We build fire appliances and supply them with a remote-controlled machine that goes where crews can't: tunnels, warehouses, tank yards. We need a tracked firefighting robot with a water cannon, fed by hose from a pump outside.

1. It throws 40 L/s at 8 bar, measured at the nozzle. The operator changes it remotely from a straight jet to a fog of at least 100 degrees.
2. The cannon turns at least 25 degrees each way and rises from level to 75 degrees. It holds its aim if power fails.
3. On level ground the robot stands by itself against a full, level jet.
4. Two hoses join at the rear by KY65 couplings to GB 12514. Either may pull sideways with 2,000 N.
5. It drags both charged hoses (1,200 N together) at 4 km/h on level ground. It climbs a 20 degree ramp before they are charged.
6. There is at least 65 mm of clearance under the hull.
7. At most 950 mm wide, 1,500 mm high and, with the cannon level, 1,800 mm long. At most 400 kg without water, for the tail lifts on our vehicles.
8. It works two hours without a supply cable.
9. The operator sees a live picture. The robot stops within 1 s of losing its signal, and by a button on the machine.
10. Outdoor use, IP65, with some means of cooling itself against radiant heat. Explosive atmospheres are excluded.
11. A stuck robot can be recovered by a 2,000 N pull at the tail.
12. We take 150 a year. It is a middle-priced product: reliability comes before the last saving, but no special tooling that this number can't repay.
13. The maker has a general shop for machining, sheet metal, welding, painting and electronics assembly, with suppliers for castings, forgings, mouldings, extrusions, gears, heat treatment and plating.

---

Positions are in mm: x runs aft from the ridge of the lids, z up from the floor.

**What the water does to the robot**

1. **Recoil is the governing load.** At 8 bar water leaves at √(2 × 800,000 / 1,000) = 40 m/s, so 40 kg/s pushes back with 1,600 N. The tilt axis stands at z = 754, so a level jet tips the robot aft with 1,600 × 0.754 = 1,206 N m. Every 100 mm of extra height would add 160 N m, which rules out a mast.

2. **The cannon stands forward.** Its pan axis is at x = -225. Its moving parts weigh about 37 kg by estimate. Amidships, 300 mm further aft, they would give away 37 × 9.81 × 0.3 = 109 N m of holding moment.

3. **The hull is steel, with ballast in its nose.** It is welded from 4.76 mm S235. An aluminium hull would save roughly 55 kg, but 245 kg with its centre at x = 49 holds only 245 × 9.81 × 0.403 = 969 N m about the last road wheels at x = 452. Even with the steel one, 300 kg hold 1,186 N m, 20 short of the jet. Two steel bars across the nose, about as much as fits under the battery's plugs, add 21.2 × 9.81 × 0.777 = 162 N m, and idlers of steel instead of aluminium 12.2 × 9.81 × 0.853 = 102. The 400 kg limit lets weight do the work of outriggers.

4. **The rear springs are stiffer.** If the last pair of wheels carries all 333 kg, each takes 1,630 N. The arm turns that into 1,630 × 105 / 63 = 2,720 N at the damper. The 56 N/mm spring of the other wheels, preloaded to 1,290 N, would need 26 mm more stroke and has 18. The rear one has 175 N/mm and needs 9. Rigid wheels would not squat, but would hang the robot on one pair at every stone.

**Pulling hoses with a narrow hull**

5. **Motors lie lengthwise.** The hull is 398 mm wide inside, or 199 a side. A 195 mm motor in line with any reducer won't fit, so each 1.5 kW motor drives an 18:1 right-angle reducer.

6. **Torque.** Hoses and an allowance of 150 N for rolling need 675 N a side. One sprocket turn moves 7 links of 60 mm, a lever of 66.8 mm, so that is 45 N m against 72 rated and 158 peak. The ramp needs 333 × 9.81 × sin 20° + 150 = 1,270 N, which is less. At 3,250 rpm the robot does 3,250 / 18 / 60 × 0.42 = 1.26 m/s.

7. **A cartridge carries the sprocket.** Two 40 × 68 bearings hold the shaft, so the track doesn't load the reducer's own bearings. At peak pull the two strands load the shaft with about 3,900 N, 45.5 mm outside the outer bearing: 177 N m, or 28 MPa in 40 mm of 42CrMo4. A lip seal runs on a hardened, ground stainless sleeve.

8. **Track tension has two adjusters.** The front idler slides 12 mm ahead and 20 aft on a jack screw. A sprung roller under the top run takes up the rest.

**Aiming without fighting the jet**

9. **The jet's line crosses both axes.** Recoil then turns neither. A nozzle 120 mm beside the pan axis would load it with 192 N m, against the 40 N m that its drive gives.

10. **One swivel design serves both axes.** It has two angular contact bearings, two O-rings and a 48-tooth bronze wheel. Pressure on the 74 mm seal bore pushes it apart with 3.4 kN, which the bearings take. The worm's lead angle is 4.8 degrees, so it locks itself at rest and has no brake. Tilt must lift about 14.5 kg at less than 0.3 m, or at most 43 N m; its drive gives 90.

11. **The nozzle has a fixed baffle and a sliding sleeve.** The throat of 1,080 mm² passes 40 L/s. Water pushes on the 80 mm baffle with 4 kN, held by a 12.7 mm stainless spider. A 400 N actuator moves the sleeve 25 mm between fog and jet.

**Keeping hose pull off the cannon**

12. **A rubber-lined clamp holds the feed pipe at x = 272.** A 2,000 N side pull at the couplings, 442 mm further aft, bends the 88.9 × 3 pipe there with 884 N m, or 53 MPa. Without the clamp the front lid would take the whole lever of about 950 mm.

**Keeping water out and heat off**

13. **Few holes reach the inside.** Running gear bolts into 12.7 mm pads welded outside the wall, so those threads are blind. Lid screws stand in ears outside the gasket, and the cannon's bolts end in blind bosses.

14. **Leads that face the fire run in steel conduit under stainless braid.** A solenoid valve feeds a spray head that wets the robot.

15. **Stopping cuts power.** The button, a lost signal or a hung controller drops the traction contactor and the relay that alone feeds the aiming motors. Brakes close and worms lock. Cannon, camera and radio have separate data lines.

**Making 150 a year**

- Hull, lids, arms and most boxes: laser-cut, bent where needed, and welded. No dies to repay.
- Ballast bars: sawn from flat bar and welded between the hull's walls.
- Drive pads: faced loose, then welded. A clearance window and a face O-ring absorb the weld's pull, so the hull goes on no machine.
- Collector, inlet elbows and outlet elbow: sand-cast round cores, machined only at their joints.
- Swivel housings, 300 a year: investment castings; the bearing seat and seal bore are finished after welding.
- Shafts, wheels, drums and the nozzle's body, sleeve and baffle: turned.
- Bought: tracks, motors, reducers, dampers, bearings, camera, radios, valves, 48 V 60 Ah battery.

**Assembly and service**

1. Weld the hull, ballast bars included, and paint it.
2. Fit the cartridges from outside, lower the reducers through the tail opening, then fit motors and sprockets.
3. Fit idlers, arms, dampers and wheels; lever on the tracks, jack them tight, clamp the idlers through their holes and fit the side plates.
4. Fit the battery and the two equipment trays, and wire them. Close the tail and add the hook.
5. Plug in the deck harness and close the lids. Bolt on the cannon, built and water-tested on the bench, then run the clamp up to its pipe.
6. Add sensor box, camera and inlets.

The battery charges in place. Grease nipples serve arms and swivels; a cock drains the pipe.

**Check against the brief**

1. 40 L/s and fog: throat sized for the flow, fog drawn for 120 degrees; to be tested. The pump must add the losses in the pipework.
2. Aim: 30 degrees each way, met. Tilt is -5 to 80 degrees on the hull, met: under full flow the robot squats by an estimated 3.4 degrees, and from 0 the lowest jet would miss level by that much. Holding without power: the worms lock at rest; under the jet's vibration it is to be tested.
3. Standing against the jet: met by estimate. With its ballast the robot holds 1,186 + 162 + 102 = 1,450 N m about the last road wheels, 1.2 times the jet. The squat lifts the cannon by about 33 mm and brings the centre, taken as 300 high, 18 aft, which leaves 1.1 times. A cap on the pressure is missed: there is no prop either, so the pump operator must hold the pressure, and above about 8.8 bar at the nozzle the robot can tip. A relief valve on the collector must cap it; its setting, its size and where it spills are still to be worked out. Firing uphill is worse, so a tilt sensor on the control board keeps the cannon's tilt on the hull at or above the hull's own pitch less 8 degrees. On a 20 degree slope that is at least 12, where the jet tips with 1,600 × (0.754 × cos 12° - 0.829 × sin 12°) = 904 N m against about 1,030 held; to be tested. Not sliding back takes a grip of 0.49 on level ground; to be tested wet. On that slope it takes (1,600 × cos 12° + 333 × 9.81 × sin 20°) / (333 × 9.81 × cos 20° + 1,600 × sin 12°) = 0.79, which wet ground may not give, so the operator must not throw a full jet uphill there unless a wet test shows that the tracks hold.
4. Hoses: couplings met; pipe at 53 MPa against the 205 at which 304 yields, met; clamp and castings to be tested. The side pull alone tips the robot with 2,000 × 0.42 = 840 N m, against 333 × 9.81 × 0.36 = 1,180 held about the outer wheel rims: met. A full level jet turned 30 degrees away from the pull adds 1,600 × 0.754 × sin 30° = 603, and then it tips, or slides first: missed. Unless the buyer rules out the two together, the tracks must stand wider apart and the robot be heavier, since neither alone is enough within 950 mm and 400 kg; by how much is to be worked out.
5. Pull and ramp: met on torque. Speed 4.5 km/h, met. The hoses need a grip of about 0.41, and the ramp 1,270 / (333 × 9.81 × cos 20°) = 0.41 plus the drag of the empty hoses, whose weight the buyer must give; both to be tested wet.
6. Clearance: 75 mm at the lowest part of the hull with the jet off, met; missed under a full level jet, which presses the tail down to an estimated 48. Does the buyer need 65 while it fires? If so, belly, drives and tail must rise together by at least 17. Hauling charged hoses lowers the tail too, by an amount still to be worked out; if that leaves less than 65, the same rise cures it. Beside the hull the arms hang to 52, and outside the tracks the side plates to 47.
7. Width over the caps 843, height to the aerial 1,347, length 1,595 with the sleeve forward: met. Mass about 333 kg by estimate, and the pieces may sum to 363; to be weighed.
8. Endurance: 48 × 60 / 1,200 W = 2.4 h, met at that average by a new battery. Two hours take 2,400 / 2,880 = 83% of its charge; whether it gives that when aged or cold must be settled with its maker, and a larger one fitted if not. Above 1,440 W on average it falls short, as when it hauls hoses at full speed without a pause: the tracks alone then take 1,350 × 1.26 = 1,700 W, which leaves 1.7 h at most. By then it would have gone 1.7 × 3,600 × 1.26 = 7,700 m, far beyond any hose line, so that case calls for no larger one.
9. Picture and stop button provided; signal loss set to 0.5 s, to be tested.
10. IP65 and heat: to be tested. The hull is not flameproof.
11. Recovery: missed on a dead robot, whose brakes hold 2 × 6 × 18 / 0.0668 = 3,230 N against the pull. They need a release worked from outside; how it reaches them through the sealed hull is still to be worked out. The hook is to be tested at 2,000 N.
12. Cost: not costed.

One more trade-off: the front lid is one piece under the cannon, so changing the battery means taking the cannon off.

The model that follows has neither the relief valve nor the brake release. Both hold up its release, as do the buyer's answers on clearance and side pull.

design.py (build123d, millimetres) builds the pieces and their assembly, and ends with product, the parts list, where each made piece names the folder of its shop programs. Its other words: bodies: what moves as one, the first standing still; joins: how the copies of a body hold; joints: a tree, each at 0 in the pose drawn; stops: copies that meet at the end of a range; loops: pins that close a linkage; couples: gears, screws, belts and cables; rolls: how it runs on the floor; springs: their two ends; cables: drawn only; order: each copy with the way it comes from, and how far; show: about six seconds of the product at work; along: threaded on before the wire is fixed; bends: pressed aside as the other moves; carries: the load of its use; yearly: how many are made in a year; spec: the ratings, loads, sizes and flows of such a product; drives: what moves each axis; tools: tool points with their payload; harnesses: wires and cables with their ends, holds and runs, cut to length; tolerances: datums, sizes and fits that matter, by piece. Part 1 of 5:

FILE: design.py
"""Tracked firefighting robot with a 40 L/s water monitor. The nose points to -x, the left side to -y."""

import functools
import math

from build123d import *


# ---------------------------------------------------------------- sizes
# Stock sheet and plate
T2, T2_5, T3, T5, T6, T8, T10, T13, T16, T19 = 1.9, 2.66, 3.04, 4.76, 6.35, 7.94, 9.53, 12.7, 15.88, 19.05
PITCH = {3: 0.5, 4: 0.7, 5: 0.8, 6: 1, 8: 1.25, 10: 1.5, 12: 1.75, 16: 2}
CLEAR = {3: 3.4, 4: 4.5, 5: 5.5, 6: 6.6, 8: 9, 10: 11, 12: 13, 16: 18}
G_QUARTER, G_HALF, G_2_HALF, G_3 = (13.157, 1.337), (20.955, 1.814), (75.184, 2.309), (87.884, 2.309)  # ISO 228 pipe threads: diameter, pitch
RELIEF = 4.15  # behind those threads
GASKET, GASKET_GAP, FOAM, FOAM_GAP = 2, 1.7, 3, 2  # rubber and closed-cell foam, free and squeezed
GASKET_SEAT, SEALING_RING = 86, 1.5  # at the G2 1/2 and the G1/2 threads
SEAL_WASHER = 1  # bonded seal under the head of a screw that passes a sealed wall
SIDES = (-1, 1)  # left, right

# Hull and lids
DECK_Z, LID_SLOPE, LID_Y, FRONT_LID, REAR_LID = 433, 10, 207, (-475, -2), (1.5, 310)
RIM_WIDTH, RIM_DROP = 27, T8 + FOAM_GAP + T10
WALL, WALL_Y, WALL_TOP, HULL_BEND = T5, 204, DECK_Z - RIM_DROP, 10
INSIDE_Y = WALL_Y - WALL
NOSE_LEAN, NOSE_FOOT_Z = 25, 114
FLOOR_Z, GLACIS_X, TAIL_X = 100, -300, 655
TAIL = [(TAIL_X, 186), (397, 240), (307, WALL_TOP)]  # below the track's top run
FLOOR_TOP = FLOOR_Z + WALL
SUMP_Z, SUMP_RAMP, TAIL_BEVEL, TAIL_SEAM = 75, (280, 430), 20, 140  # the belly ramps down under the reducers and up again inside the tracks' outline
BELLY = [(GLACIS_X, FLOOR_Z), (SUMP_RAMP[0], FLOOR_Z), (SUMP_RAMP[1], SUMP_Z), (TAIL_X - TAIL_BEVEL, SUMP_Z), (TAIL_X, SUMP_Z + TAIL_BEVEL)]
SUMP_PLUG, TAIL_BREATHERS = (480, 0), (-25, 25)  # the breathers stand in the lee of the feed pipe
TAIL_COVER, TAIL_COVER_Y, TAIL_BORDER, TAIL_STUD_INSET = (10, 250), 198, 30, 8  # down the slope from its knee, over the reducers
EAR_R, EAR_OUT = 11, 4
FRONT_EARS = [*((x, s * (LID_Y + EAR_OUT)) for s in SIDES for x in (-452, -236, -20)), (FRONT_LID[0] - EAR_OUT, 0)]
REAR_EARS = [(x, s * (LID_Y + EAR_OUT)) for s in SIDES for x in (18, 155, 292)]
REAR_EARS += [(REAR_LID[1] + EAR_OUT, s * 70) for s in SIDES]  # behind the sensor box
PARTITION_X = 6
BREATHER = (-352, 330)
SWITCH_Y, SOCKET_Y, FITTING_DROP = 42, -135, 44
SWITCH_NECK, SOCKET_NECK = 30, 24
HOOK_ALONG, HOOK_LIFT, HOOK_PLAY, HOOK_THROAT = 120, 40, 0.7, (-22, 20)  # its pivot stands on the slope of the tail
LATCH_PIN, LATCH_END, LATCH_SPRING, LATCH_POCKET = (-8, 36), 94, 50, 8  # from the stowed hook's pivot
STOP_Y, STOP_DROP, STOP_NECK, STOP_TRAVEL = 125, 65, 22, 4  # stop button on the tail

# Running gear; y is measured outward from the middle of the hull
TRACK_Y, TRACK_WIDTH, CARCASS, TREAD, LINKS, FIRST_LUG = 315, 150, 14, 10, 42, 14
WHEEL_R, RIM_R, IDLER_R, SPROCKET_R, TEETH = 50, 44, 80, 59.8, 7
WHEEL_HALF, WHEEL_GAP = 47, 17
WHEEL_Z = TREAD + CARCASS + WHEEL_R
WHEELS = [(x, WHEEL_Z) for x in (-298, 52, 452)]  # the first rises clear of the idler; the middle one's damper clears a post; the last stands behind the floor's reaction to a level jet
IDLER, ROLLER = (-401, 210), (92, 318)
# The sprocket suits a track of 42 links, pitch 60. Its tread is 44 off the floor, more than the road wheels travel.
SPROCKET = (573, 128)
# Each arm from its pivot: wheel axle, the damper's pin and its way to the seat, and the seat's screws; a trailing arm is a leading one turned over
ARM = {"wheel": (-105, -52), "horn": (-73, 3), "lean": 57, "screws": [(-36, -8), (36, -8), (-22, 72)], "out": 4, "in": 18}
TENSIONER = {"wheel": (80, 4), "horn": (22, -52), "lean": 220, "screws": [(36, -4), (-36, 0), (-22, -72)], "out": 28, "in": 6}
HORN_R, BUFFER_AT, BUFFER_D, BUFFER_Y = 18, (-58, 56), 40, (234, 251)  # the buffer meets the horn 4 before the end of the wheel's travel
DAMPER_LENGTH, DAMPER_RESERVE, DAMPER_Y, DAMPER_EYE = 125, 5, 274, 20  # as it stands under the robot's weight; the reserve is stroke beyond the buffer
SPRING_SEATS, SPRING_D, REAR_SPRING_D = (20, 108), 38, 42
IDLER_HOLE, IDLER_PCD, IDLER_TURN = 28, 84, 11
IDLER_GUIDE, IDLER_SLIDE, IDLER_BACK = (53, 0), (12, 20), 68  # the seat slides 12 ahead and 20 aft, which is 53 of track
JACK = (IDLER_BACK + IDLER_SLIDE[1], 26)  # face of the block whose screw pushes the seat ahead
SEAT_Y, ARM_Y, HUB_Y, HUB_LENGTH, BUSH_FLANGE = WALL_Y + T13, 238, 232, 48, 2.5
PIVOT_D, PIVOT_SEAL, HUB_BORE, HUB_NECK, HUB_D, NIPPLE_Y = 25, 3.5, 30, 42, 46, 258
END_FLOAT = 0.4  # of wheels and arms; the lengths that set it stray by 0.25 at most
AXLE_END = TRACK_Y + WHEEL_HALF + END_FLOAT
PIVOT_END = HUB_Y + HUB_LENGTH + BUSH_FLANGE + END_FLOAT
PLATE_Y, POSTS, CAP_HEIGHT = 396, [(-164, 163), (-65, 258), (180, 258)], 16
PLATE_OUTLINE = [(-350, 51, 4), (450, 109, 60), (*SPROCKET, 54), (484, 407, -200), (108, 356, 12), (-385, 207, 83)]

# Track drives
CARTRIDGE_Y, DRIVE_BEARINGS_Y, SEAL_Y, SPROCKET_HUB_Y = (192, 291), (199, 262), 280, (292, 340)
CARTRIDGE_SPIGOT, CARTRIDGE_FLANGE, CARTRIDGE_HOLES = (104, 78), (150, 98), (114, 66)  # the first two: diameter and across flats
CARTRIDGE_RING, CARTRIDGE_CORD, CARTRIDGE_GROOVE = 5, 2.5, (3.2, 1.9)  # the O-ring lies in the flange's face, so far outside the spigot
SEAL_TRACK, SEAL_SLEEVE_Y = 48, (DRIVE_BEARINGS_Y[1] + 15, SPROCKET_HUB_Y[0] - 0.5)
SPROCKET_BOSS, DRUM_PCD, DRUM_WEB, DRUM_WIDTH = 56, 94, 6, 38
REDUCER_Y, REDUCER_PCD, REDUCER_PILOT, REDUCER_CASE, REDUCER_D, RATIO = CARTRIDGE_Y[0], 92, 6, 46, 84, 18
MOTOR_DROP, MOTOR_FACE, MOTOR_LENGTH, MOTOR_HOLES, MOTOR_LEAN = 42, 120, 195, 92, 12  # the motor rises clear of the belly
SHAFT_KEYS_Y, SHAFT_START = (171, 316), 149

# Monitor
FOOT_ALONG, FOOT_D, FOOT_PCD = -238, 200, 160
PIPE_D, BEND_R = 88.9, 76.2  # 3 inch pipe and ASME B16.9 short-radius bends
PIPE_WALL, HEAVY_WALL = 3, 5.5  # schedule 10S and 40S have 3.05 and 5.49
PIPE_BORE, WATERWAY = PIPE_D - 2 * PIPE_WALL, 65
PAN_X, PAN_Z, TILT_Y, ELEVATION = -225, 554, 58, 55
FEED_Z, FEED_END, FEED_BEND_R, SOCKET_END = 500, 390, 360, 470
GUSSET, CHEEK, CHEEK_Y = (-292, -205), (-238, -168), 30
DRAIN_AT, DRAIN_D, DRAIN_Y, COCK_HALF = (20, 31), T16, (17, 56), 22  # along the feed pipe and below its axis, at the waterway's lowest point
CLAMP_X, CLAMP_HALF, CLAMP_STUDS, CLAMP_EAR, CLAMP_POST = 272, 86, 140, 22, 18  # inside the sensor box a clamp takes the side pull of the hoses to the hull
LINER, CLAMP_BORE, CLAMP_HOLE = 3, PIPE_D + 5.4, 13.5  # its rubber lining is squeezed by a tenth
# One swivel serves both axes; sizes run along its axis from the stop disc
COLLAR, CAP_FACE, HOUSING_TOP, SWIVEL_LENGTH, HOUSING_D, HOUSING_FLANGE = 8, 11, 116, 124, 114, 135
DISC_D, DOG_R, DISC_HOLES, CAP_PCD, CAP_ANGLES, TOP_PCD = 160, 73, 24, 124, (58, 104, 150), 102
SWIVEL_BEARINGS, SWIVEL_RINGS, WHEEL_HUB, KEY_W, SHIM = (9, 78), (97, 104), (25, 72), 48, 0.3
SPIGOT_SEAT, SPIGOT_NOSE, SPIGOT_END, BEARING_BORE, SEAL_BORE, SEAL_END = 74.98, 73.6, 112, 95, 74, 114
SHOULDER_W, WEEP_W, SWIVEL_NIPPLE = SWIVEL_BEARINGS[1] + 10 + SHIM, 91, (-40, 28)
CLIP_SHIM = 0.6  # peeled from 1.2 until the circlip just enters its groove
CLIP_W = SWIVEL_BEARINGS[1] + 10 + CLIP_SHIM
MODULE, WHEEL_TEETH, WHEEL_FACE, WHEEL_RIM, THROAT, WORM_D, BACKLASH = 2, 48, 16, 101.2, 0.54, 24, 0.2
LEAD_ANGLE = math.degrees(math.asin(MODULE / WORM_D))  # under 5 degrees: the worm locks itself
WORM_LEAD = math.pi * MODULE / math.cos(math.radians(LEAD_ANGLE))
WHEEL_PITCH_R = WHEEL_TEETH * WORM_LEAD / math.tau
THROAT_HALF = math.sqrt(WORM_D * THROAT)
WORM_X, WORM_W, WORM_HALF, WORM_ROOT, WORM_GROOVE = WHEEL_PITCH_R + WORM_D / 2, 62, 20, 19, 1.4
BARREL, BARREL_HALF, BARREL_HOLES, WORM_BEARING, WORM_JOURNAL, KNOB_AT, KNOB_PIN = 50, 47, 39, 35, 15.01, 84, 6
PAD_X, PAD_HOLES = 60, (94, 108)
TILT_X, TILT_Z = PAN_X - 2 * BEND_R, PAN_Z + SWIVEL_LENGTH + BEND_R
CROSS_TUBE = TILT_Y + SWIVEL_LENGTH - BEND_R
PAN_SWITCHES, PAN_DOGS, TILT_SWITCHES, TILT_DOGS = (169, 191), (135, 225), (170, 190), (137.5, 257.5)  # the switches trip just past each range
SWITCH_FACE, SWITCH_WALL = 31, 63
HARD_STOPS = (174, 186)  # a dog meets one of these screws before the feed conduit is pinched on the pipe
VALVE_Y, VALVE_Z, VALVE_HEIGHT, VALVE_TURN = 152, 806, 76, -25
PLUNGER, VALVE_LIFT = (-9, 14), 16

# Red covers and boxes; the first two from the pan axis and the stop disc
COVER_FRONT, COVER_BACK, COVER_Y, COVER_LOW, COVER_BEVEL = -103, 92, 82, 16, (36, 27)
COVER_GLAND_Y = 28
BOX_X, BOX_DEPTH, BOX_WIDTH, BOX_HEIGHT, BOX_Z = -112, 85 + T2, 290, 238, 670
BOX_SPACERS = [at for s in SIDES for at in ((s * 125, 104), (s * 110, -31), (0, s * 104))]
BOX_FRONT_GLANDS, BOX_SIDE_GLANDS, BOX_COVER_GLANDS, BOX_FEED = [(95, -100), (126, -100)], [-50, 70], [(69, -17), (43, -17)], (-127, 19)
BOX_BREATHER = (70, 18)
MONITOR_BOARD, MONITOR_BOARD_AT = (140, 90), (-35, 35)
SWITCH_BOX, SWITCH_BOX_WALL, SWITCH_BOX_LENGTH, SWITCH_BOX_DROP = 82.55, 3, 72, 15
SWITCH_BOX_SPACERS, SWITCH_BOX_GLAND = [(4, -31), (4, 1)], (-20, 28)

# Nozzle; sizes run along the jet from the tilt axis
OUTLET_D, OUTLET_BORE, OUTLET_R, OUTLET_END = 95, 80, TILT_Y - COLLAR, 112
NOZZLE_START, NOZZLE_THREAD, SLEEVE_START, BARREL_END, NOZZLE_TIP, STROKE = 128, 24, 250, 420, 444, 25
BAFFLE = (398, 436)  # foot and face; its cone and the sleeve's flare open the fog to 120 degrees
SPIDER_AT, BARREL_RINGS = NOZZLE_START + NOZZLE_THREAD + 2.5, (290, 385)
SLEEVE_BORE, BARREL_D, BARREL_GROOVE = 90, 89.85, 84.7  # the sliding O-rings are squeezed 12 percent
NOZZLE_BASE, SPANNER_LUGS, SPANNER_LUG, SPANNER_LENGTH, SPANNER_CUT = 98, (60, 180, 300), 11, 36, 11.1
BUMPER, BUMPER_RIBS, FOG_TEETH, FOG_TOOTH, FOG_GAP = (335, 420), 12, 36, 11, 6.35
ACTUATOR_X, ACTUATOR, ACTUATOR_BOLTS, ACTUATOR_LEAD, LUG_AT = 88, (178, 288), (188, 224), (68, -62, 245), 318
CLEVIS_FLAT, CLEVIS_SCREWS, CLEVIS_HALF, CLEVIS_BOLT_X = 48, (202, 218), 18, 68
LUG_FLAT, LUG_HEIGHT, LUG_SCREWS = 62, 36, 21

# Inlet
COLLECTOR_X, BRANCH_ANGLE, BRANCH_LENGTH, BRANCH_D, BRANCH_BORE = 540, 45, 86, 80, 66
INLET_FLANGE, INLET_FLANGE_T, INLET_PCD = 116, 14, 98
COLLECTOR_THREAD, INLET_THREAD = 34, 30
INLET_DROOP, INLET_R, INLET_LEAD, INLET_TAIL = 35, 60, 20, 44

# Sensor box, camera, beacon, aerials
SENSOR_BOX, SENSOR_BOX_Y, SENSOR_BOX_HEIGHT = (89, 292), 128, 232
SENSOR_X = sum(SENSOR_BOX) / 2
HATCH_SCREWS, HATCH_TOP, HATCH_STEP, FEED_GLAND = [(44, 172), (116, 172), (116, 16)], 181, (72, 186), (92, 143)  # across, above the lid
HATCH_NUTS, CLINCH_HOLE = [(s * y, z) for y, z in HATCH_SCREWS[:2] for s in SIDES], 6.4
RADIO_HOLES, RADIO_Z = (105, 70), 97
CAMERA_RING, CAMERA_STUD_R, CAMERA_STUDS = 25, 106, (45, 90, 135, 225, 270, 315)
CAMERA_NECK, CAMERA_AXIS, CAMERA_R, CAMERA_PAN, CAMERA_TILT, CAMERA_MARK, LENS_D = 60, 222, 103, 17, 4, 226, 54
BEACON_X, BEACON_Z, BEACON_HOLES = 198, 205, 34
AERIAL_X, AERIAL_Y, AERIAL_HEIGHT = 266, 159, 914
DECK_GLAND, COAX_GLANDS = (135, -70), [(245, s * 66) for s in SIDES]

# Inside the hull
BATTERY, BATTERY_X, BATTERY_PAD, BATTERY_STRIP = (240, 304, 176), -160, 5, 6
LOWER_BALLAST, UPPER_BALLAST, BALLAST_Z, BALLAST_HEIGHT = (-350.5, -287), (-374, -285.1), 120, 44.45  # between nose and battery, below its plugs
TRAY_Z, TRAY_Y, FRONT_TRAY, REAR_TRAY = 292, 176, (-330, -36), (22, 270)
TRAY_TOP = TRAY_Z + T5
FRONT_POSTS = [(x, s * 165) for x in (-262, -52) for s in SIDES]
REAR_POSTS = [(x, s * y) for x, y in ((36, 165), (258, 18)) for s in SIDES]
# Bought units on the trays: middle, size, spacing of the fixing holes, and terminals as (x, y, z, heading or None on top, width)
FUSE = ((-295, 85), (50, 150, 34), (0, 138), {"battery": (-25, 42, 20, 180, 28), "switch": (-25, -30, 20, 180, 28), "drives": (25, 44, 20, 0, 28),
                                             "converter": (25, -18, 20, 0, 16), "charger": (25, -50, 20, 0, 16)})
CONTACTOR = ((-160, 129), (56, 84, 52), (0, 70), {"in": (-28, 0, 28, 180, 28), "out": (28, 0, 28, 0, 28), "coil": (0, -16, 52, None, 12)})
CONVERTER = ((-160, 33), (70, 96, 32), (0, 84), {"in": (-35, 20, 20, 180, 16), "out": (35, -15, 20, 0, 16)})
CHARGER = ((-290, -90), (60, 104, 30), (0, 92), {"in": (-30, -25, 18, 180, 16), "out": (30, 20, 18, 0, 16)})
DRIVERS = [((160, s * 118), (150, 100, 42), (138, 80), {"motor": (-62, 16, 28, 180, 32), "feedback": (-62, -16, 28, 180, 22), "in": (-40, 16, 42, None, 28), "through": (-16, 16, 42, None, 28),
                                                        "bus": (14, 16, 42, None, 14), "next": (44, 16, 42, None, 14)}) for s in SIDES]
FAN = ((190, 0), (92, 92, 25), (82.5, 82.5), {})
TERMINAL, BATTERY_SOCKET, BATTERY_DATA = 5, (100, 130), (-120, 130)
CONTROL_BOARD, CONTROL_BOARD_AT, BOARD_INSET, BOARD_LIFT, BOARD_T = (140, 100), (-122, -88), 5, 10, 1.6
POWER_GLAND, BUS_GLAND, TRUNK_GLAND = (130, 386), (-55, 380), (-95, 380)
MOTOR_WAYS = [(48, unit[0][1] + unit[3][name][1]) for unit in DRIVERS for name in ("motor", "feedback")]


# ---------------------------------------------------------------- sketches and features
def polar(r, angle):
    return r * math.cos(math.radians(angle)), r * math.sin(math.radians(angle))


def ring(d, count, first=0):
    return [polar(d / 2, first + 360 * k / count) for k in range(count)]


def grid(dx, dy, at=(0, 0)):
    return sorted({(at[0] + a * dx / 2, at[1] + b * dy / 2) for a in SIDES for b in SIDES})


def plus(a, b, times=1):
    return a[0] + times * b[0], a[1] + times * b[1]


def heading(a, b):
    return math.degrees(math.atan2(b[1] - a[1], b[0] - a[0]))


def outline(points, plane=Plane.XY, corner=fillet):
    """A polygon; a third number rounds that corner."""
    with BuildSketch(plane) as sketch:
        Polygon(*[p[:2] for p in points], align=None)
        for p in points:
            if len(p) > 2:
                corner(sketch.vertices().sort_by_distance((p[0], p[1], 0))[0], p[2])
    return sketch.sketch


def half(points):
    """Half the section of a round piece, as (diameter, z); a third number chamfers that corner."""
    return outline([(p[0] / 2, *p[1:]) for p in points], Plane.XZ, chamfer)


def tangents(circles):
    """The straights of a band that runs anticlockwise round circles (x, y, r); a negative r is a hollow."""
    out = []
    for a, b in zip(circles, circles[1:] + circles[:1]):
        normal = heading(a, b) - math.degrees(math.acos((a[2] - b[2]) / math.dist(a[:2], b[:2])))
        out.append((plus(a, polar(a[2], normal)), plus(b, polar(b[2], normal)), normal))
    return out


def wrapped(circles):
    """The face inside such a band."""
    runs = tangents(circles)
    with BuildSketch() as sketch:
        with BuildLine():
            for (start, end, normal), (following, _, _) in zip(runs, runs[1:] + runs[:1]):
                Line(start, end)
                TangentArc(end, following, tangent=polar(1, normal + 90))
        make_face()
    return sketch.sketch


def folded(points, t, r, plane=Plane.XY):
    """The section of a bent strip: one face follows the points, the metal lies to their left."""
    ways = [heading(a, b) for a, b in zip(points, points[1:])]
    near, far = [points[0]], [plus(points[0], polar(t, ways[0] + 90))]
    for p, a, b in zip(points[1:], ways, ways[1:]):
        turn = (b - a + 180) % 360 - 180
        near.append((*p, r + t * (turn > 0)))
        far.append((*plus(p, polar(t / math.cos(math.radians(turn / 2)), a + turn / 2 + 90)), r + t * (turn < 0)))
    return outline([*near, points[-1], plus(points[-1], polar(t, ways[-1] + 90)), *far[::-1]], plane)


def disc(d, bore=0, plane=Plane.XY, at=(0, 0)):
    with BuildSketch(plane) as sketch:
        with Locations(at):
            Circle(d / 2)
            if bore:
                Circle(bore / 2, mode=Mode.SUBTRACT)
    return sketch.sketch


def hexagon(across_flats, z=0):
    with BuildSketch(Plane.XY.offset(z)) as sketch:
        RegularPolygon(across_flats / 2, 6, major_radius=False)
    return sketch.sketch


def oblong(x0, x1, y0, y1, r=0, plane=Plane.XY):
    return outline([(*p, r) if r else p for p in ((x0, y0), (x1, y0), (x1, y1), (x0, y1))], plane)


def flatted(size, grow=0, r=0, z=0):
    """A circle with two flats, given as (diameter, across flats) and grown all round; r rounds its corners."""
    with BuildSketch(Plane.XY.offset(z)) as sketch:
        Circle(size[0] / 2 + grow)
        Rectangle(2 * size[0], size[1] + 2 * grow, mode=Mode.INTERSECT)
        if r:
            fillet(sketch.vertices().filter_by(lambda v: abs(v.Y) > 1), r)
    return sketch.sketch


def key_outline(length, width, plane):
    with BuildSketch(plane) as sketch:
        SlotOverall(length, width, rotation=90)
    return sketch.sketch


def slot(start, end, width):
    with BuildSketch() as sketch:
        SlotCenterPoint(plus(start, plus(end, start, -1), 0.5), end, width)
    return sketch.sketch


def block(x0, x1, y0, y1, z0, z1, mode=Mode.ADD):
    with Locations(((x0 + x1) / 2, (y0 + y1) / 2, (z0 + z1) / 2)):
        Box(abs(x1 - x0), abs(y1 - y0), abs(z1 - z0), mode=mode)


def boss(d, z0, z1, points=((0, 0),), plane=Plane.XY, mode=Mode.ADD):
    with Locations(*[plane.location * Pos(*p, (z0 + z1) / 2) for p in points]):
        Cylinder(d / 2, abs(z1 - z0), mode=mode)


def holes(d, z0, z1, points=((0, 0),), plane=Plane.XY):
    boss(d, z0, z1, points, plane, Mode.SUBTRACT)


def tapped(d, mouth, end, points=((0, 0),), plane=Plane.XY):
    """Blind threads from mouth to end along the plane's normal, with the tap drill's run-out and point."""
    way, core = math.copysign(1, end - mouth), round(d - PITCH[d] + 0.01, 1)
    floor, point = end + way * 2 * PITCH[d], 0.3 * core
    holes(d, mouth, end, points, plane)
    holes(core, end, floor, points, plane)
    with Locations(*[plane.location * Pos(*p, floor + way * point / 2) * Rot(90 - 90 * way, 0, 0) for p in points]):
        Cone(core / 2, 0, point, mode=Mode.SUBTRACT)


def pipe_bend(d, bore, r, angle, start=0, mode=Mode.ADD):
    """Leaves (start, 0) along +x and turns toward +y."""
    revolve(disc(d, bore, Plane.YZ.offset(start)), Axis((start, r, 0), (0, 0, 1)), angle, mode=mode)


def board_holes(size):
    return grid(size[0] - 2 * BOARD_INSET, size[1] - 2 * BOARD_INSET)


def spot(place, *p):
    return [round(v, 3) for v in (place * Pos(*(p or (0, 0, 0)))).position]


def way(place, *v):
    return [round(c, 6) for c in (place * Pos(*(v or (0, 0, 1)))).position - place.position]


# ---------------------------------------------------------------- frames
FLIP = Rot(180, 0, 0)
ALONG_X, ALONG_Y = Rot(0, 90, 0), Rot(-90, 0, 0)
UPRIGHT = Rot(90, 0, 0)
REAR = Pos(0, 0, DECK_Z)
FRONT = REAR * Rot(0, -LID_SLOPE, 0)
NOSE_TOP = tuple(spot(FRONT, FRONT_LID[0] + 4, 0, -RIM_DROP)[::2])
NOSE_FOOT = (NOSE_TOP[0] + (NOSE_TOP[1] - NOSE_FOOT_Z) * math.tan(math.radians(NOSE_LEAN)), NOSE_FOOT_Z)
NOSE = Pos(NOSE_TOP[0], 0, NOSE_TOP[1]) * Rot(0, -90 - NOSE_LEAN, 0) * Pos(-FITTING_DROP, 0, 0)
STOP = Pos(TAIL[2][0], STOP_Y, TAIL[2][1]) * Rot(0, -heading(TAIL[2], TAIL[1]), 0) * Pos(STOP_DROP, 0, 0)
SLOPE = Pos(TAIL[1][0], 0, TAIL[1][1]) * Rot(0, -heading(TAIL[1], TAIL[0]), 0)
HOOK = Pos(TAIL_X, 0, TAIL[0][1]) * UPRIGHT * Rot(0, 0, heading(*TAIL[:2]) - 90) * Pos(FOAM_GAP + T6 + HOOK_LIFT, HOOK_ALONG, 0)
TAIL_STUDS = [(sum(TAIL_COVER) / 2 + a * ((TAIL_COVER[1] - TAIL_COVER[0]) / 2 - TAIL_STUD_INSET), b * (TAIL_COVER_Y - TAIL_STUD_INSET) / 3)
              for a in (-1, 0, 1) for b in (-3, -1, 1, 3) if a or abs(b) == 3]
IDLER_BOLTS = [polar(IDLER_PCD / 2 - 1, IDLER_TURN + s * 60) for s in SIDES]  # a hexagon bit reaches them through the idler's holes, with the seat up to 12 either way
DRUM_SCREWS = ring(DRUM_PCD, TEETH, 180 / TEETH)
REDUCER_SCREWS = [polar(REDUCER_PCD / 2, end + a) for end in (0, 180) for a in (-45, -15, 15, 45)]
FOOT = FRONT * Pos(FOOT_ALONG, 0, 0)
FOOT_BEND = Pos(PAN_X, 0, PAN_Z - COLLAR) * UPRIGHT * Rot(0, 0, -90)
FOOT_BEND_CENTRE = (PAN_X + BEND_R, PAN_Z - COLLAR)
FEED_START = plus(FOOT_BEND_CENTRE, polar(BEND_R, LID_SLOPE - 90))
FEED_KNEE = FEED_BEND_R * math.tan(math.radians(LID_SLOPE / 2))
FEED_RISE = (FEED_Z - FEED_START[1]) / math.sin(math.radians(LID_SLOPE)) - FEED_KNEE
FEED_LEVEL = FEED_END - plus(FEED_START, polar(FEED_RISE + FEED_KNEE, LID_SLOPE))[0] - FEED_KNEE
FEED = Pos(FEED_START[0], 0, FEED_START[1]) * Rot(0, -LID_SLOPE, 0) * ALONG_Y
CLAMP = Pos(CLAMP_X, 0, FEED_Z) * Plane.YZ.location
PAN = Pos(PAN_X, 0, PAN_Z)
TILT = Pos(TILT_X, TILT_Y, TILT_Z) * ALONG_Y
SWIVELS = (PAN, TILT)
CAP_SCREWS = [polar(CAP_PCD / 2, s * a) for s in SIDES for a in CAP_ANGLES]
STOP_SCREWS = [Rot(0, 0, a) * Pos(HOUSING_FLANGE / 2, 0, 6) * ALONG_X for a in HARD_STOPS]
GREASE_PORT = Rot(0, 0, SWIVEL_NIPPLE[0]) * Pos(HOUSING_D / 2, 0, SWIVEL_NIPPLE[1]) * ALONG_X
WORMS = [s * Pos(WORM_X, 0, WORM_W) * ALONG_Y for s in SWIVELS]
MOTOR_UNION, COIL_UNION = Pos(34, 0, 176) * ALONG_X, Pos(0, 34, 63) * ALONG_Y
JET = Pos(TILT_X, 0, TILT_Z) * Rot(0, ELEVATION - 90, 0)
BOX = Pos(BOX_X, 0, BOX_Z) * Plane.YZ.location
SMALL_BOX_AT = (-PAD_X - SWITCH_BOX / 2, SWITCH_BOX_DROP)
SMALL_BOX = TILT * Pos(*SMALL_BOX_AT, SWITCH_WALL + T3)
TILT_SWITCH_HOLES = [plus(polar(DOG_R, a), SMALL_BOX_AT, -1) for a in TILT_SWITCHES]
COVER_TOP = HOUSING_TOP + T2_5
COVER_SCREWS, BRACKET_SCREWS = ([polar(TOP_PCD / 2, a) for a in pair] for pair in ((160, 225), (20, -45)))  # a straight driver passes the riser bend
BEVEL = Pos(COVER_FRONT + COVER_BEVEL[0] / 2, COVER_GLAND_Y, COVER_TOP - COVER_BEVEL[1] / 2) * Rot(0, -heading((0, 0), COVER_BEVEL), 0)
VALVE = Pos(PAN_X, VALVE_Y, VALVE_Z) * Rot(0, 0, VALVE_TURN)
COLLECTOR, COLLECTOR_MOUTH = Pos(COLLECTOR_X, 0, FEED_Z), SOCKET_END - COLLECTOR_X + GASKET_GAP
BRANCHES = [Plane(Rot(0, 0, s * BRANCH_ANGLE) * ALONG_X) for s in SIDES]
INLETS = [COLLECTOR * Rot(0, 0, s * BRANCH_ANGLE) * Pos(BRANCH_LENGTH, 0, 0) * ALONG_Y for s in SIDES]
INLET_MOUTH = Pos(INLET_LEAD, INLET_R, 0) * Rot(0, 0, INLET_DROOP) * Pos(INLET_TAIL, -INLET_R, 0) * ALONG_X
INLET_VENT = INLET_MOUTH * Pos(0, -BRANCH_D / 2 - 9, -INLET_TAIL) * UPRIGHT
HOOD = REAR * Pos(SENSOR_X, 0, 0)
CAMERA = HOOD * Pos(0, 0, SENSOR_BOX_HEIGHT + CAMERA_RING)
YOKE = CAMERA * Pos(0, 0, CAMERA_AXIS) * Rot(0, 0, CAMERA_PAN)
BALL = YOKE * Rot(0, CAMERA_TILT - 90, 0)
for sizes in (ARM, TENSIONER):
    sizes["eye"] = plus(sizes["horn"], polar(DAMPER_LENGTH, sizes["lean"]))
# Sprung stations: side, pivot, sizes, hand (-1: turned over); three road wheels and the tensioner on the left, then on the right
STATIONS = [(s, (x - hand * kind["wheel"][0], z - kind["wheel"][1]), kind, hand)
            for s in SIDES for (x, z), kind, hand in zip([*WHEELS, ROLLER], (ARM, ARM, ARM, TENSIONER), (1, 1, -1, 1))]
TRACK_WHEELS = [(*ROLLER, WHEEL_R), (*IDLER, IDLER_R), (*WHEELS[0], WHEEL_R), (*WHEELS[-1], WHEEL_R), (*SPROCKET, SPROCKET_R)]


def outward(side, at, y):
    """At (x, z) and y from the middle, with z pointing away from the hull."""
    return Pos(at[0], side * y, at[1]) * Rot(-90 * side, 0, 0)


def upright(side, at, y, t):
    """A plate t thick whose inner face lies y from the middle; it stands the same way up on both sides."""
    return Pos(at[0], side * y + t * (side > 0), at[1]) * UPRIGHT


def terminal(x, y, z, facing, width):
    return Pos(x, y, z) if facing is None else Pos(x, y, z) * Rot(0, 0, facing) * ALONG_X


def track_band(out):
    return [(x, z, r + out) for x, z, r in TRACK_WHEELS]


def track_links():
    """Place and outward normal of each link, evenly spaced along the cords."""
    circles, legs = track_band(CARCASS / 2), []
    runs = tangents(circles)
    for (start, end, normal), (_, _, following), wheel in zip(runs, runs[1:] + runs[:1], circles[1:] + circles[:1]):
        legs += [(math.dist(start, end), start, normal, 0), (math.radians((following - normal) % 360) * wheel[2], wheel, normal, wheel[2])]
    length, links = sum(leg[0] for leg in legs), []
    for k in range(LINKS):
        along = (legs[0][0] - FIRST_LUG + k * length / LINKS) % length
        for size, at, normal, r in legs:
            if along <= size:
                normal += math.degrees(along / r) if r else 0
                links.append((plus(at, polar(r, normal) if r else polar(along, normal + 90)), normal))
                break
            along -= size
    return links


MOTOR_AXIS = Plane.YZ.shift_origin((0, 0, -MOTOR_DROP))
SPROCKET_TURN = max(track_links())[1]


# ---------------------------------------------------------------- hull
def make_hull_side():
    r = HULL_BEND + WALL
    ridge = (RIM_DROP * math.tan(math.radians(LID_SLOPE / 2)), WALL_TOP)
    with BuildPart() as p:
        extrude(outline([NOSE_TOP, (*NOSE_FOOT, r), *((*at, HULL_BEND if at == BELLY[1] else r) for at in BELLY), (*TAIL[0], r), (*TAIL[1], HULL_BEND), TAIL[2], ridge]), WALL)
        extrude(Pos(*SPROCKET) * flatted(CARTRIDGE_SPIGOT, 2), WALL, mode=Mode.SUBTRACT)
        holes(12, 0, WALL, [BREATHER])
    return p.part


def make_belly_plate():
    top = plus(NOSE_TOP, polar(WALL * math.tan(math.radians(NOSE_LEAN - LID_SLOPE)), NOSE_LEAN - 90))
    with BuildPart() as p:
        extrude(folded([top, NOSE_FOOT, *BELLY, (TAIL_X, TAIL_SEAM)], WALL, HULL_BEND, Plane.XZ), INSIDE_Y, both=True)
        holes(SWITCH_NECK + 0.5, -WALL, 0, [(0, SWITCH_Y)], Plane(NOSE))
        holes(SOCKET_NECK + 0.5, -WALL, 0, [(0, SOCKET_Y)], Plane(NOSE))
        holes(10, SUMP_Z, SUMP_Z + WALL, [SUMP_PLUG])
    return p.part


def tail_cover_outline(inset, plane=Plane.XY):
    return oblong(TAIL_COVER[0] + inset, TAIL_COVER[1] - inset, inset - TAIL_COVER_Y, TAIL_COVER_Y - inset, 8, plane)


def make_tail_plate():
    with BuildPart() as p:
        extrude(folded([(TAIL_X, TAIL_SEAM), *TAIL], WALL, HULL_BEND, Plane.XZ), INSIDE_Y, both=True)
        holes(STOP_NECK + 0.5, -WALL, 0, plane=Plane(STOP))
        holes(12, -WALL, 0, [(0, y - STOP_Y) for y in TAIL_BREATHERS], Plane(STOP))
        extrude(tail_cover_outline(TAIL_BORDER, Plane(SLOPE)), -WALL, mode=Mode.SUBTRACT)
    return p.part


def make_tail_cover():
    with BuildPart() as p:
        extrude(tail_cover_outline(0), T6)
        holes(7.5, 0, T6, TAIL_STUDS)
    return p.part


def make_tail_gasket():
    with BuildPart() as p:
        extrude(tail_cover_outline(2 * TAIL_STUD_INSET + 1), FOAM)
        extrude(tail_cover_outline(TAIL_BORDER - 1), FOAM, mode=Mode.SUBTRACT)
    return p.part


def make_partition():
    with BuildPart() as p:
        extrude(oblong(-INSIDE_Y, INSIDE_Y, FLOOR_TOP, WALL_TOP), T3)
        holes(20.5, 0, T3, [POWER_GLAND, TRUNK_GLAND])
        holes(16.5, 0, T3, [BUS_GLAND])
    return p.part


def eared(span, ears, t, hole, window):
    """The outline that a lid shares with its rim. The screws stand in ears, outside the sealed room."""
    extrude(oblong(*span, -LID_Y, LID_Y, 2), t)
    boss(2 * EAR_R, 0, t, ears)
    holes(hole, 0, t, ears)
    if window:
        extrude(oblong(span[0] + RIM_WIDTH, span[1] - RIM_WIDTH, RIM_WIDTH - LID_Y, LID_Y - RIM_WIDTH, 6), t, mode=Mode.SUBTRACT)


def make_front_rim():
    with BuildPart() as p:
        eared(FRONT_LID, FRONT_EARS, T10, 8, True)
    return p.part


def make_rear_rim():
    with BuildPart() as p:
        eared(REAR_LID, REAR_EARS, T10, 8, True)
    return p.part


def lid_gasket(span):
    """A frame on the rim, inside the screws."""
    for inset, mode in ((8, Mode.ADD), (RIM_WIDTH - 3, Mode.SUBTRACT)):
        extrude(oblong(span[0] + inset, span[1] - inset, inset - LID_Y, LID_Y - inset, 8), FOAM, mode=mode)


def make_front_gasket():
    with BuildPart() as p:
        lid_gasket(FRONT_LID)
    return p.part


def make_rear_gasket():
    with BuildPart() as p:
        lid_gasket(REAR_LID)
    return p.part


def make_front_lid():
    with BuildPart() as p:
        eared(FRONT_LID, FRONT_EARS, T8, CLEAR[8], False)
        holes(CLEAR[16], 0, T8, [plus((FOOT_ALONG, 0), h) for h in ring(FOOT_PCD, 4, 45)])
    return p.part


def make_rear_lid():
    with BuildPart() as p:
        eared(REAR_LID, REAR_EARS, T8, CLEAR[8], False)
        holes(20, 0, T8, [DECK_GLAND])
        holes(16, 0, T8, grid(0, 2 * AERIAL_Y, (AERIAL_X, 0)))
        holes(12, 0, T8, COAX_GLANDS)
    return p.part


def make_lid_boss():  # a blind nut under the lid keeps the monitor's bolts out of the hull
    with BuildPart() as p:
        revolve(half([(0, 0), (40, 0), (40, -34, 2), (0, -34)]))
        tapped(16, 0, -20)
    return p.part


def make_box_bar():
    reach = (SENSOR_BOX[1] - SENSOR_BOX[0]) / 2 - T3 - 0.2
    with BuildPart() as p:
        block(-reach, reach, -T16 / 2, T16 / 2, 0, 25.4)
        for s in SIDES:
            tapped(5, s * reach, s * (reach - 12), [(0, HATCH_SCREWS[2][1])], Plane.YZ)
    return p.part


def make_lower_ballast_bar():
    with BuildPart() as p:
        block(*LOWER_BALLAST, -INSIDE_Y, INSIDE_Y, 0, BALLAST_HEIGHT)
    return p.part


def make_upper_ballast_bar():
    with BuildPart() as p:
        block(*UPPER_BALLAST, -INSIDE_Y, INSIDE_Y, 0, BALLAST_HEIGHT)
    return p.part


def make_tray_post():
    with BuildPart() as p:
        boss(12.7, FLOOR_TOP - TRAY_Z, 0)
        tapped(6, 0, -14)
    return p.part


def pan_of_sheet(length, width, depth, t, r):
    """A floor with four walls bent up, which meet corner to corner. The corners and their reliefs are then welded shut"""
    for size, other, plane in ((length, width, Plane.XZ), (width, length, Plane.YZ)):
        extrude(folded([(-size / 2, depth), (-size / 2, 0), (size / 2, 0), (size / 2, depth)], t, r, plane), other / 2 - r - 2 * t, both=True)
        for s in SIDES:
            extrude(oblong(*sorted((s * size / 2, s * (size / 2 - t))), r + 2 * t, depth, plane=plane), other / 2 - t - 0.2, both=True)


def make_battery_tray():
    with BuildPart() as p:
        pan_of_sheet(BATTERY[0] + 2 * T2 + 1, BATTERY[1] + 2 * T2 + 1, 40, T2, 2)
    return p.part


def make_battery_pad():
    with BuildPart() as p:
        extrude(oblong(8 - BATTERY[0] / 2, BATTERY[0] / 2 - 8, 8 - BATTERY[1] / 2, BATTERY[1] / 2 - 8, 10), BATTERY_PAD)
    return p.part


def make_battery_strip():
    with BuildPart() as p:
        extrude(oblong(8 - BATTERY[0] / 2, BATTERY[0] / 2 - 8, -15, 15, 5), BATTERY_STRIP)
    return p.part


def make_control_tray():  # it also holds the battery down
    with BuildPart() as p:
        extrude(oblong(*FRONT_TRAY, -TRAY_Y, TRAY_Y, 8), T5)
        holes(7.5, 0, T5, FRONT_POSTS)
        holes(4, 0, T5, [h for at, _, fix, _ in (FUSE, CONTACTOR, CONVERTER, CHARGER) for h in grid(*fix, at)])
        holes(3, 0, T5, [plus(CONTROL_BOARD_AT, h) for h in board_holes(CONTROL_BOARD)])
    return p.part


def make_driver_tray():
    with BuildPart() as p:
        extrude(oblong(*REAR_TRAY, -TRAY_Y, TRAY_Y, 8), T5)
        holes(7.5, 0, T5, REAR_POSTS)
        holes(4, 0, T5, [h for at, _, fix, _ in (*DRIVERS, FAN) for h in grid(*fix, at)])
        holes(88, 0, T5, [FAN[0]])
        holes(24, 0, T5, MOTOR_WAYS)
    return p.part


def make_hook_lug():
    with BuildPart() as p:
        extrude(outline([(-HOOK_LIFT, -76), (10 - HOOK_LIFT, -76, 4), (-12, -23, 12), (20, -18, 16), (20, 18, 16), (-HOOK_LIFT, 28)]), T10)
        holes(12.3, 0, T10)
    return p.part


def make_tow_hook():  # stowed, its nose lies on the tail; folded aft, its back does, and the mouth is on top
    nose, back = HOOK_THROAT
    with BuildPart() as p:
        extrude(outline([(-16, -16, 15), (16, -16, 15), (16, 16, 10), (HOOK_LIFT, 48, 20), (HOOK_LIFT, 142, 36), (-HOOK_LIFT, 142, 36), (-HOOK_LIFT, LATCH_END + 2, 5),
                         (nose, LATCH_END - 9, 2), (nose, 120, 18), (back, 120, 18), (back, 72, 6), (-2, LATCH_SPRING + 7, 2), (-2, LATCH_SPRING - 7, 2), (-16, LATCH_SPRING - 7, 4)]), T16)
        holes(12.3, 0, T16)
        holes(3.98, 0, T16, [LATCH_PIN])
        holes(8.5, nose, LATCH_POCKET, [(LATCH_SPRING, T16 / 2)], Plane.YZ)
    return p.part


def make_hook_latch():  # its tongue lies inside the hook's nose, so a ring pushes it aside only on the way in
    (nose, _), (x, y), out = HOOK_THROAT, LATCH_PIN, T16 / 2 + 0.4 + T2
    with BuildPart() as p:
        extrude(folded([(x + 6, out), (nose, out), (nose, -out), (x + 6, -out)], T2, 2, Plane.XZ.offset(6 - y)), -14)
        extrude(outline([(y + 8, -6), (LATCH_END, -6, 2), (LATCH_END, 6, 2), (y + 8, 6)], Plane.YZ.offset(nose)), T2)
        holes(4.3, -out, out, [LATCH_PIN])
        holes(3, nose, nose + T2, [(LATCH_SPRING, 0)], Plane.YZ)
    return p.part


# ---------------------------------------------------------------- running gear
def suspension_plate(t, screw, notch, *top):
    front, back, _ = ARM["screws"]
    extrude(wrapped([(*front, 16), (*back, 16), (*plus(POSTS[0], STATIONS[0][1], -1), -notch), *top]), t)
    holes(screw, 0, t, ARM["screws"])
    holes(20, 0, t)


def tensioner_plate(t, screw, *tail):
    back, front, low = TENSIONER["screws"]
    extrude(wrapped([(*back, 16), (0, 0, 24), (*front, 16), *(tail or [(*low, 16)])]), t)
    holes(screw, 0, t, TENSIONER["screws"])
    holes(20, 0, t)


def make_suspension_pad():  # welded outside the wall, so that its holes are blind
    with BuildPart() as p:
        suspension_plate(T13, 10, 24, (*ARM["screws"][2], 16))
    return p.part


def make_suspension_seat():
    with BuildPart() as p:
        suspension_plate(T10, CLEAR[10], 21, (28, 82, 16), (*ARM["eye"], 21), (*BUFFER_AT, 19))
        holes(T19 + 0.25, 0, T10, [BUFFER_AT])
        holes(14, 0, T10, [ARM["eye"]])
    return p.part


def make_tensioner_pad():
    with BuildPart() as p:
        tensioner_plate(T13, 10)
    return p.part


def make_tensioner_seat():
    with BuildPart() as p:
        tensioner_plate(T10, CLEAR[10], (*plus(POSTS[1], STATIONS[3][1], -1), -18), (*TENSIONER["eye"], 18))
        holes(14, 0, T10, [TENSIONER["eye"]])
    return p.part


def make_idler_pad():
    with BuildPart() as p:
        extrude(outline([(24, -52, 6), (IDLER_BACK + 4, -52, 6), (IDLER_BACK + 4, 56, 6), (-10, 56, 6), (-10, 21, 6)]), T13)
        holes(12, 0, T13, IDLER_BOLTS)
        holes(8, 0, T13, [IDLER_GUIDE])
    return p.part


def make_jack_block():
    with BuildPart() as p:
        block(0, T13, -T13, T13, 0, 34)
        holes(10, 0, T13, [(0, T13 + T19 / 2)], Plane.YZ)
    return p.part


def make_idler_seat():
    ahead, aft = IDLER_SLIDE
    with BuildPart() as p:
        extrude(outline([(-26, -14, 16), (-2, -55, 12), (IDLER_BACK, -55, 6), (IDLER_BACK, 57, 6), (-26, 57, 18)]), T19)
        for (x, z), reach in zip([*IDLER_BOLTS, IDLER_GUIDE], (ahead, ahead, IDLER_BACK)):  # the guide's slot is open aft
            extrude(slot((x - aft, z), (x + reach, z), 13.5), T19, mode=Mode.SUBTRACT)
        holes(24, 0, T19)
    return p.part


def make_post_pad():
    with BuildPart() as p:
        extrude(disc(40, 12), T13)
    return p.part


def make_plate_post():
    length = PLATE_Y - SEAT_Y
    with BuildPart() as p:
        revolve(half([(0, 0), (25.4, 0, 0.5), (25.4, length, 0.5), (0, length)]))
        tapped(12, 0, 22)
        tapped(16, length, length - 22)
        for s in SIDES:
            block(s * 11, s * 14, -10, 10, length - 56, length - 40, Mode.SUBTRACT)  # spanner flats
    return p.part


def make_plate_cap():  # set with a strap wrench, on thread lock
    with BuildPart() as p:
        revolve(half([(0, -23), (16, -23, 1.5), (16, -4.15), (13, -4.15), (13, 0), (68, 0, 0.5), (68, CAP_HEIGHT, 2), (0, CAP_HEIGHT)]))
    return p.part


def make_side_plate():
    with BuildPart() as p:
        extrude(wrapped(PLATE_OUTLINE), T10)
        holes(CLEAR[16], 0, T10, POSTS)
    return p.part


def arm_plate(kind, circles):
    extrude(wrapped(circles), T13)
    holes(HUB_NECK + 0.3, 0, T13)
    holes(20, 0, T13, [kind["wheel"]])
    holes(14, 0, T13, [kind["horn"]])


def make_wheel_arm():
    with BuildPart() as p:
        arm_plate(ARM, [(0, 0, 31), (*ARM["horn"], HORN_R), (*ARM["wheel"], 22)])
    return p.part


def make_tensioner_arm():
    with BuildPart() as p:
        arm_plate(TENSIONER, [(0, 0, 30), (*TENSIONER["horn"], HORN_R), (*TENSIONER["wheel"], 22)])
    return p.part


def make_pivot_pin():  # its tail locates the seat on the hull; the weld runs round the collar, well away from the journal
    face, shoulder, journal = SEAT_Y + T10, HUB_Y - BUSH_FLANGE, PIVOT_D - 0.07
    with BuildPart() as p:
        revolve(half([(0, SEAT_Y - 8), (19.94, SEAT_Y - 8, 1), (19.94, face), (43, face, 2), (43, shoulder), (journal, shoulder), (journal, PIVOT_END, 1), (0, PIVOT_END)]))
        tapped(12, PIVOT_END, PIVOT_END - 24)
    return p.part


def make_pivot_hub():
    step, end = ARM_Y + T13, HUB_Y + HUB_LENGTH
    with BuildPart() as p:
        revolve(half([(HUB_BORE, HUB_Y, 0.5), (HUB_NECK, HUB_Y, 0.5), (HUB_NECK, step), (HUB_D, step), (HUB_D, end, 1), (HUB_BORE, end, 0.5)]))
        holes(6, 0, HUB_D, [(0, NIPPLE_Y)], Plane.YZ)
    return p.part


def make_buffer_pin():
    with BuildPart() as p:
        boss(T19, SEAT_Y + 2, BUFFER_Y[1])
    return p.part


def make_buffer():  # 85 Shore A
    start, end = BUFFER_Y
    with BuildPart() as p:
        revolve(half([(T19, start), (BUFFER_D, start), (BUFFER_D, end, 1.5), (T19, end)]))
    return p.part


def damper_pin(start, t):
    eye, nut = DAMPER_Y - DAMPER_EYE / 2 - 0.2, DAMPER_Y + DAMPER_EYE / 2 + 0.2
    revolve(half([(0, start + 1), (13.94, start + 1, 0.5), (13.94, start + t), (22, start + t), (22, eye, 2), (11.94, eye), (11.94, nut, 0.5), (0, nut)]))
    tapped(6, nut, nut - 13)


def make_seat_pin():
    with BuildPart() as p:
        damper_pin(SEAT_Y, T10)
    return p.part


def make_arm_pin():
    with BuildPart() as p:
        damper_pin(ARM_Y, T13)
    return p.part


def make_wheel_axle():
    face, shoulder = ARM_Y + T13, TRACK_Y - WHEEL_HALF
    with BuildPart() as p:
        revolve(half([(0, ARM_Y + 1), (19.94, ARM_Y + 1, 1), (19.94, face), (28, face), (28, shoulder, 0.5), (19.97, shoulder), (19.97, AXLE_END, 1), (0, AXLE_END)]))
        tapped(8, AXLE_END, AXLE_END - 16)
    return p.part


def make_idler_axle():
    start, face, shoulder = SEAT_Y + 3, SEAT_Y + T19, TRACK_Y - WHEEL_HALF
    with BuildPart() as p:
        revolve(half([(0, start), (23.96, start, 1), (23.96, face), (34, face), (34, shoulder, 3.5), (19.97, shoulder), (19.97, AXLE_END, 1), (0, AXLE_END)]))
        tapped(8, AXLE_END, AXLE_END - 16)
    return p.part


def twin_wheel(face):
    """Two rims with the track's lugs between them, and an N7 seat for a 6204-2RS C3 bearing in each."""
    one = [(41, WHEEL_HALF - 14), (46.98, WHEEL_HALF - 14), (46.98, WHEEL_HALF, 0.5), *face]
    revolve(half([*one, *((d, -z, *edge) for d, z, *edge in one[::-1])]))


def make_road_wheel():
    with BuildPart() as p:
        twin_wheel([(2 * RIM_R, WHEEL_HALF, 1), (2 * RIM_R, WHEEL_GAP), (58, WHEEL_GAP)])
    return p.part


def make_tyre():
    with BuildPart() as p:
        revolve(half([(2 * RIM_R, WHEEL_GAP), (2 * WHEEL_R, WHEEL_GAP, 1.5), (2 * WHEEL_R, WHEEL_HALF - 1, 1.5), (2 * RIM_R, WHEEL_HALF - 1)]))
    return p.part

def make_idler():
    rim = WHEEL_HALF + 8
    with BuildPart() as p:
        twin_wheel([(128, WHEEL_HALF), (142, rim), (2 * IDLER_R, rim, 2), (2 * IDLER_R, WHEEL_GAP), (118, WHEEL_GAP)])
        holes(IDLER_HOLE, -rim, rim, ring(IDLER_PCD, 6))
    return p.part


def make_damper_spring(wire, d=SPRING_D):
    with BuildPart() as p:
        extrude(disc(d, d - 2 * wire), SPRING_SEATS[1] - SPRING_SEATS[0])
    return p.part


def make_damper_body(stroke, d=SPRING_D):
    with BuildPart() as p:
        revolve(half([(0, 8), (16, 8), (16, 14), (d, 14), (d, SPRING_SEATS[0]), (24, SPRING_SEATS[0]), (24, 84), (8.1, 84),
                      (8.1, 78), (18, 78), (18, 72 - stroke), (0, 72 - stroke)]))
        extrude(disc(22, 12, Plane.XZ), DAMPER_EYE / 2, both=True)
    return p.part


def make_damper_rod(out, d=SPRING_D):
    seat, piston = SPRING_SEATS[1], 72 - out
    with BuildPart() as p:
        revolve(half([(0, piston), (17.9, piston), (17.9, piston + 6), (8, piston + 6), (8, seat), (d, seat), (d, seat + 4), (16, seat + 4),
                      (16, DAMPER_LENGTH - 8), (0, DAMPER_LENGTH - 8)]))
        extrude(disc(22, 12, Plane.XZ, (0, DAMPER_LENGTH)), DAMPER_EYE / 2, both=True)
    return p.part


def make_track():
    skin, edge = CARCASS / 2, TRACK_WIDTH / 2
    with BuildPart() as tread:
        extrude(outline([(2, 1 - edge), (skin + 2, 1 - edge), (skin + TREAD, 18 - edge), (skin + TREAD, edge - 18), (skin + 2, edge - 1), (2, edge - 1)], Plane.XZ), 7, both=True)
        block(2, skin + TREAD, -16, 16, -18, 18)
    with BuildPart() as lug:
        extrude(outline([(0, -20), (0, 20), (-skin - 17, 4), (-skin - 17, -4)]), WHEEL_GAP - 2, both=True)  # tapered to roll into the sprocket's gaps
    with BuildPart() as p:
        extrude(wrapped(track_band(CARCASS)), edge, both=True)
        extrude(wrapped(track_band(0)), edge, both=True, mode=Mode.SUBTRACT)
        with Locations(*[Pos(*at) * Rot(0, 0, normal) for at, normal in track_links()]):
            add(tread.part)
            add(lug.part)
    return p.part


# ---------------------------------------------------------------- track drives
def make_drive_pad(t=T13):  # faced before welding: the window's clearance and the O-ring's squeeze of 0.6 take what the seam pulls
    with BuildPart() as p:
        extrude(flatted(CARTRIDGE_FLANGE, 1, 8), t)
        extrude(flatted(CARTRIDGE_SPIGOT, 0.6, 1), t, mode=Mode.SUBTRACT)
        holes(10, 0, t, grid(*CARTRIDGE_HOLES))
    return p.part


def cartridge_ring(grow=0, z=0):
    """The face inside the O-ring's centre line."""
    return flatted(CARTRIDGE_SPIGOT, CARTRIDGE_RING + grow, 10 + grow, z)


def make_cartridge_o_ring():
    path = cartridge_ring().wire()
    with BuildPart() as p:
        sweep(disc(CARTRIDGE_CORD, plane=Plane(path @ 0, z_dir=path % 0)), path)
    return p.part


def make_cartridge_blank():  # its nose runs 1 from the sprocket's drum, and the room between that gap and the seal is packed with grease
    (start, end), shoulder, spigot, flange = CARTRIDGE_Y, DRIVE_BEARINGS_Y[1] + 15, CARTRIDGE_SPIGOT[0], CARTRIDGE_FLANGE[0]
    with BuildPart() as p:
        revolve(half([(68, start, 1), (spigot, start, 1), (spigot, SEAT_Y), (flange, SEAT_Y), (flange, SEAT_Y + 10, 0.5), (80, SEAT_Y + 10), (80, end, 1), (62, end, 0.5),
                      (62, shoulder), (68, shoulder)]))
    return p.part
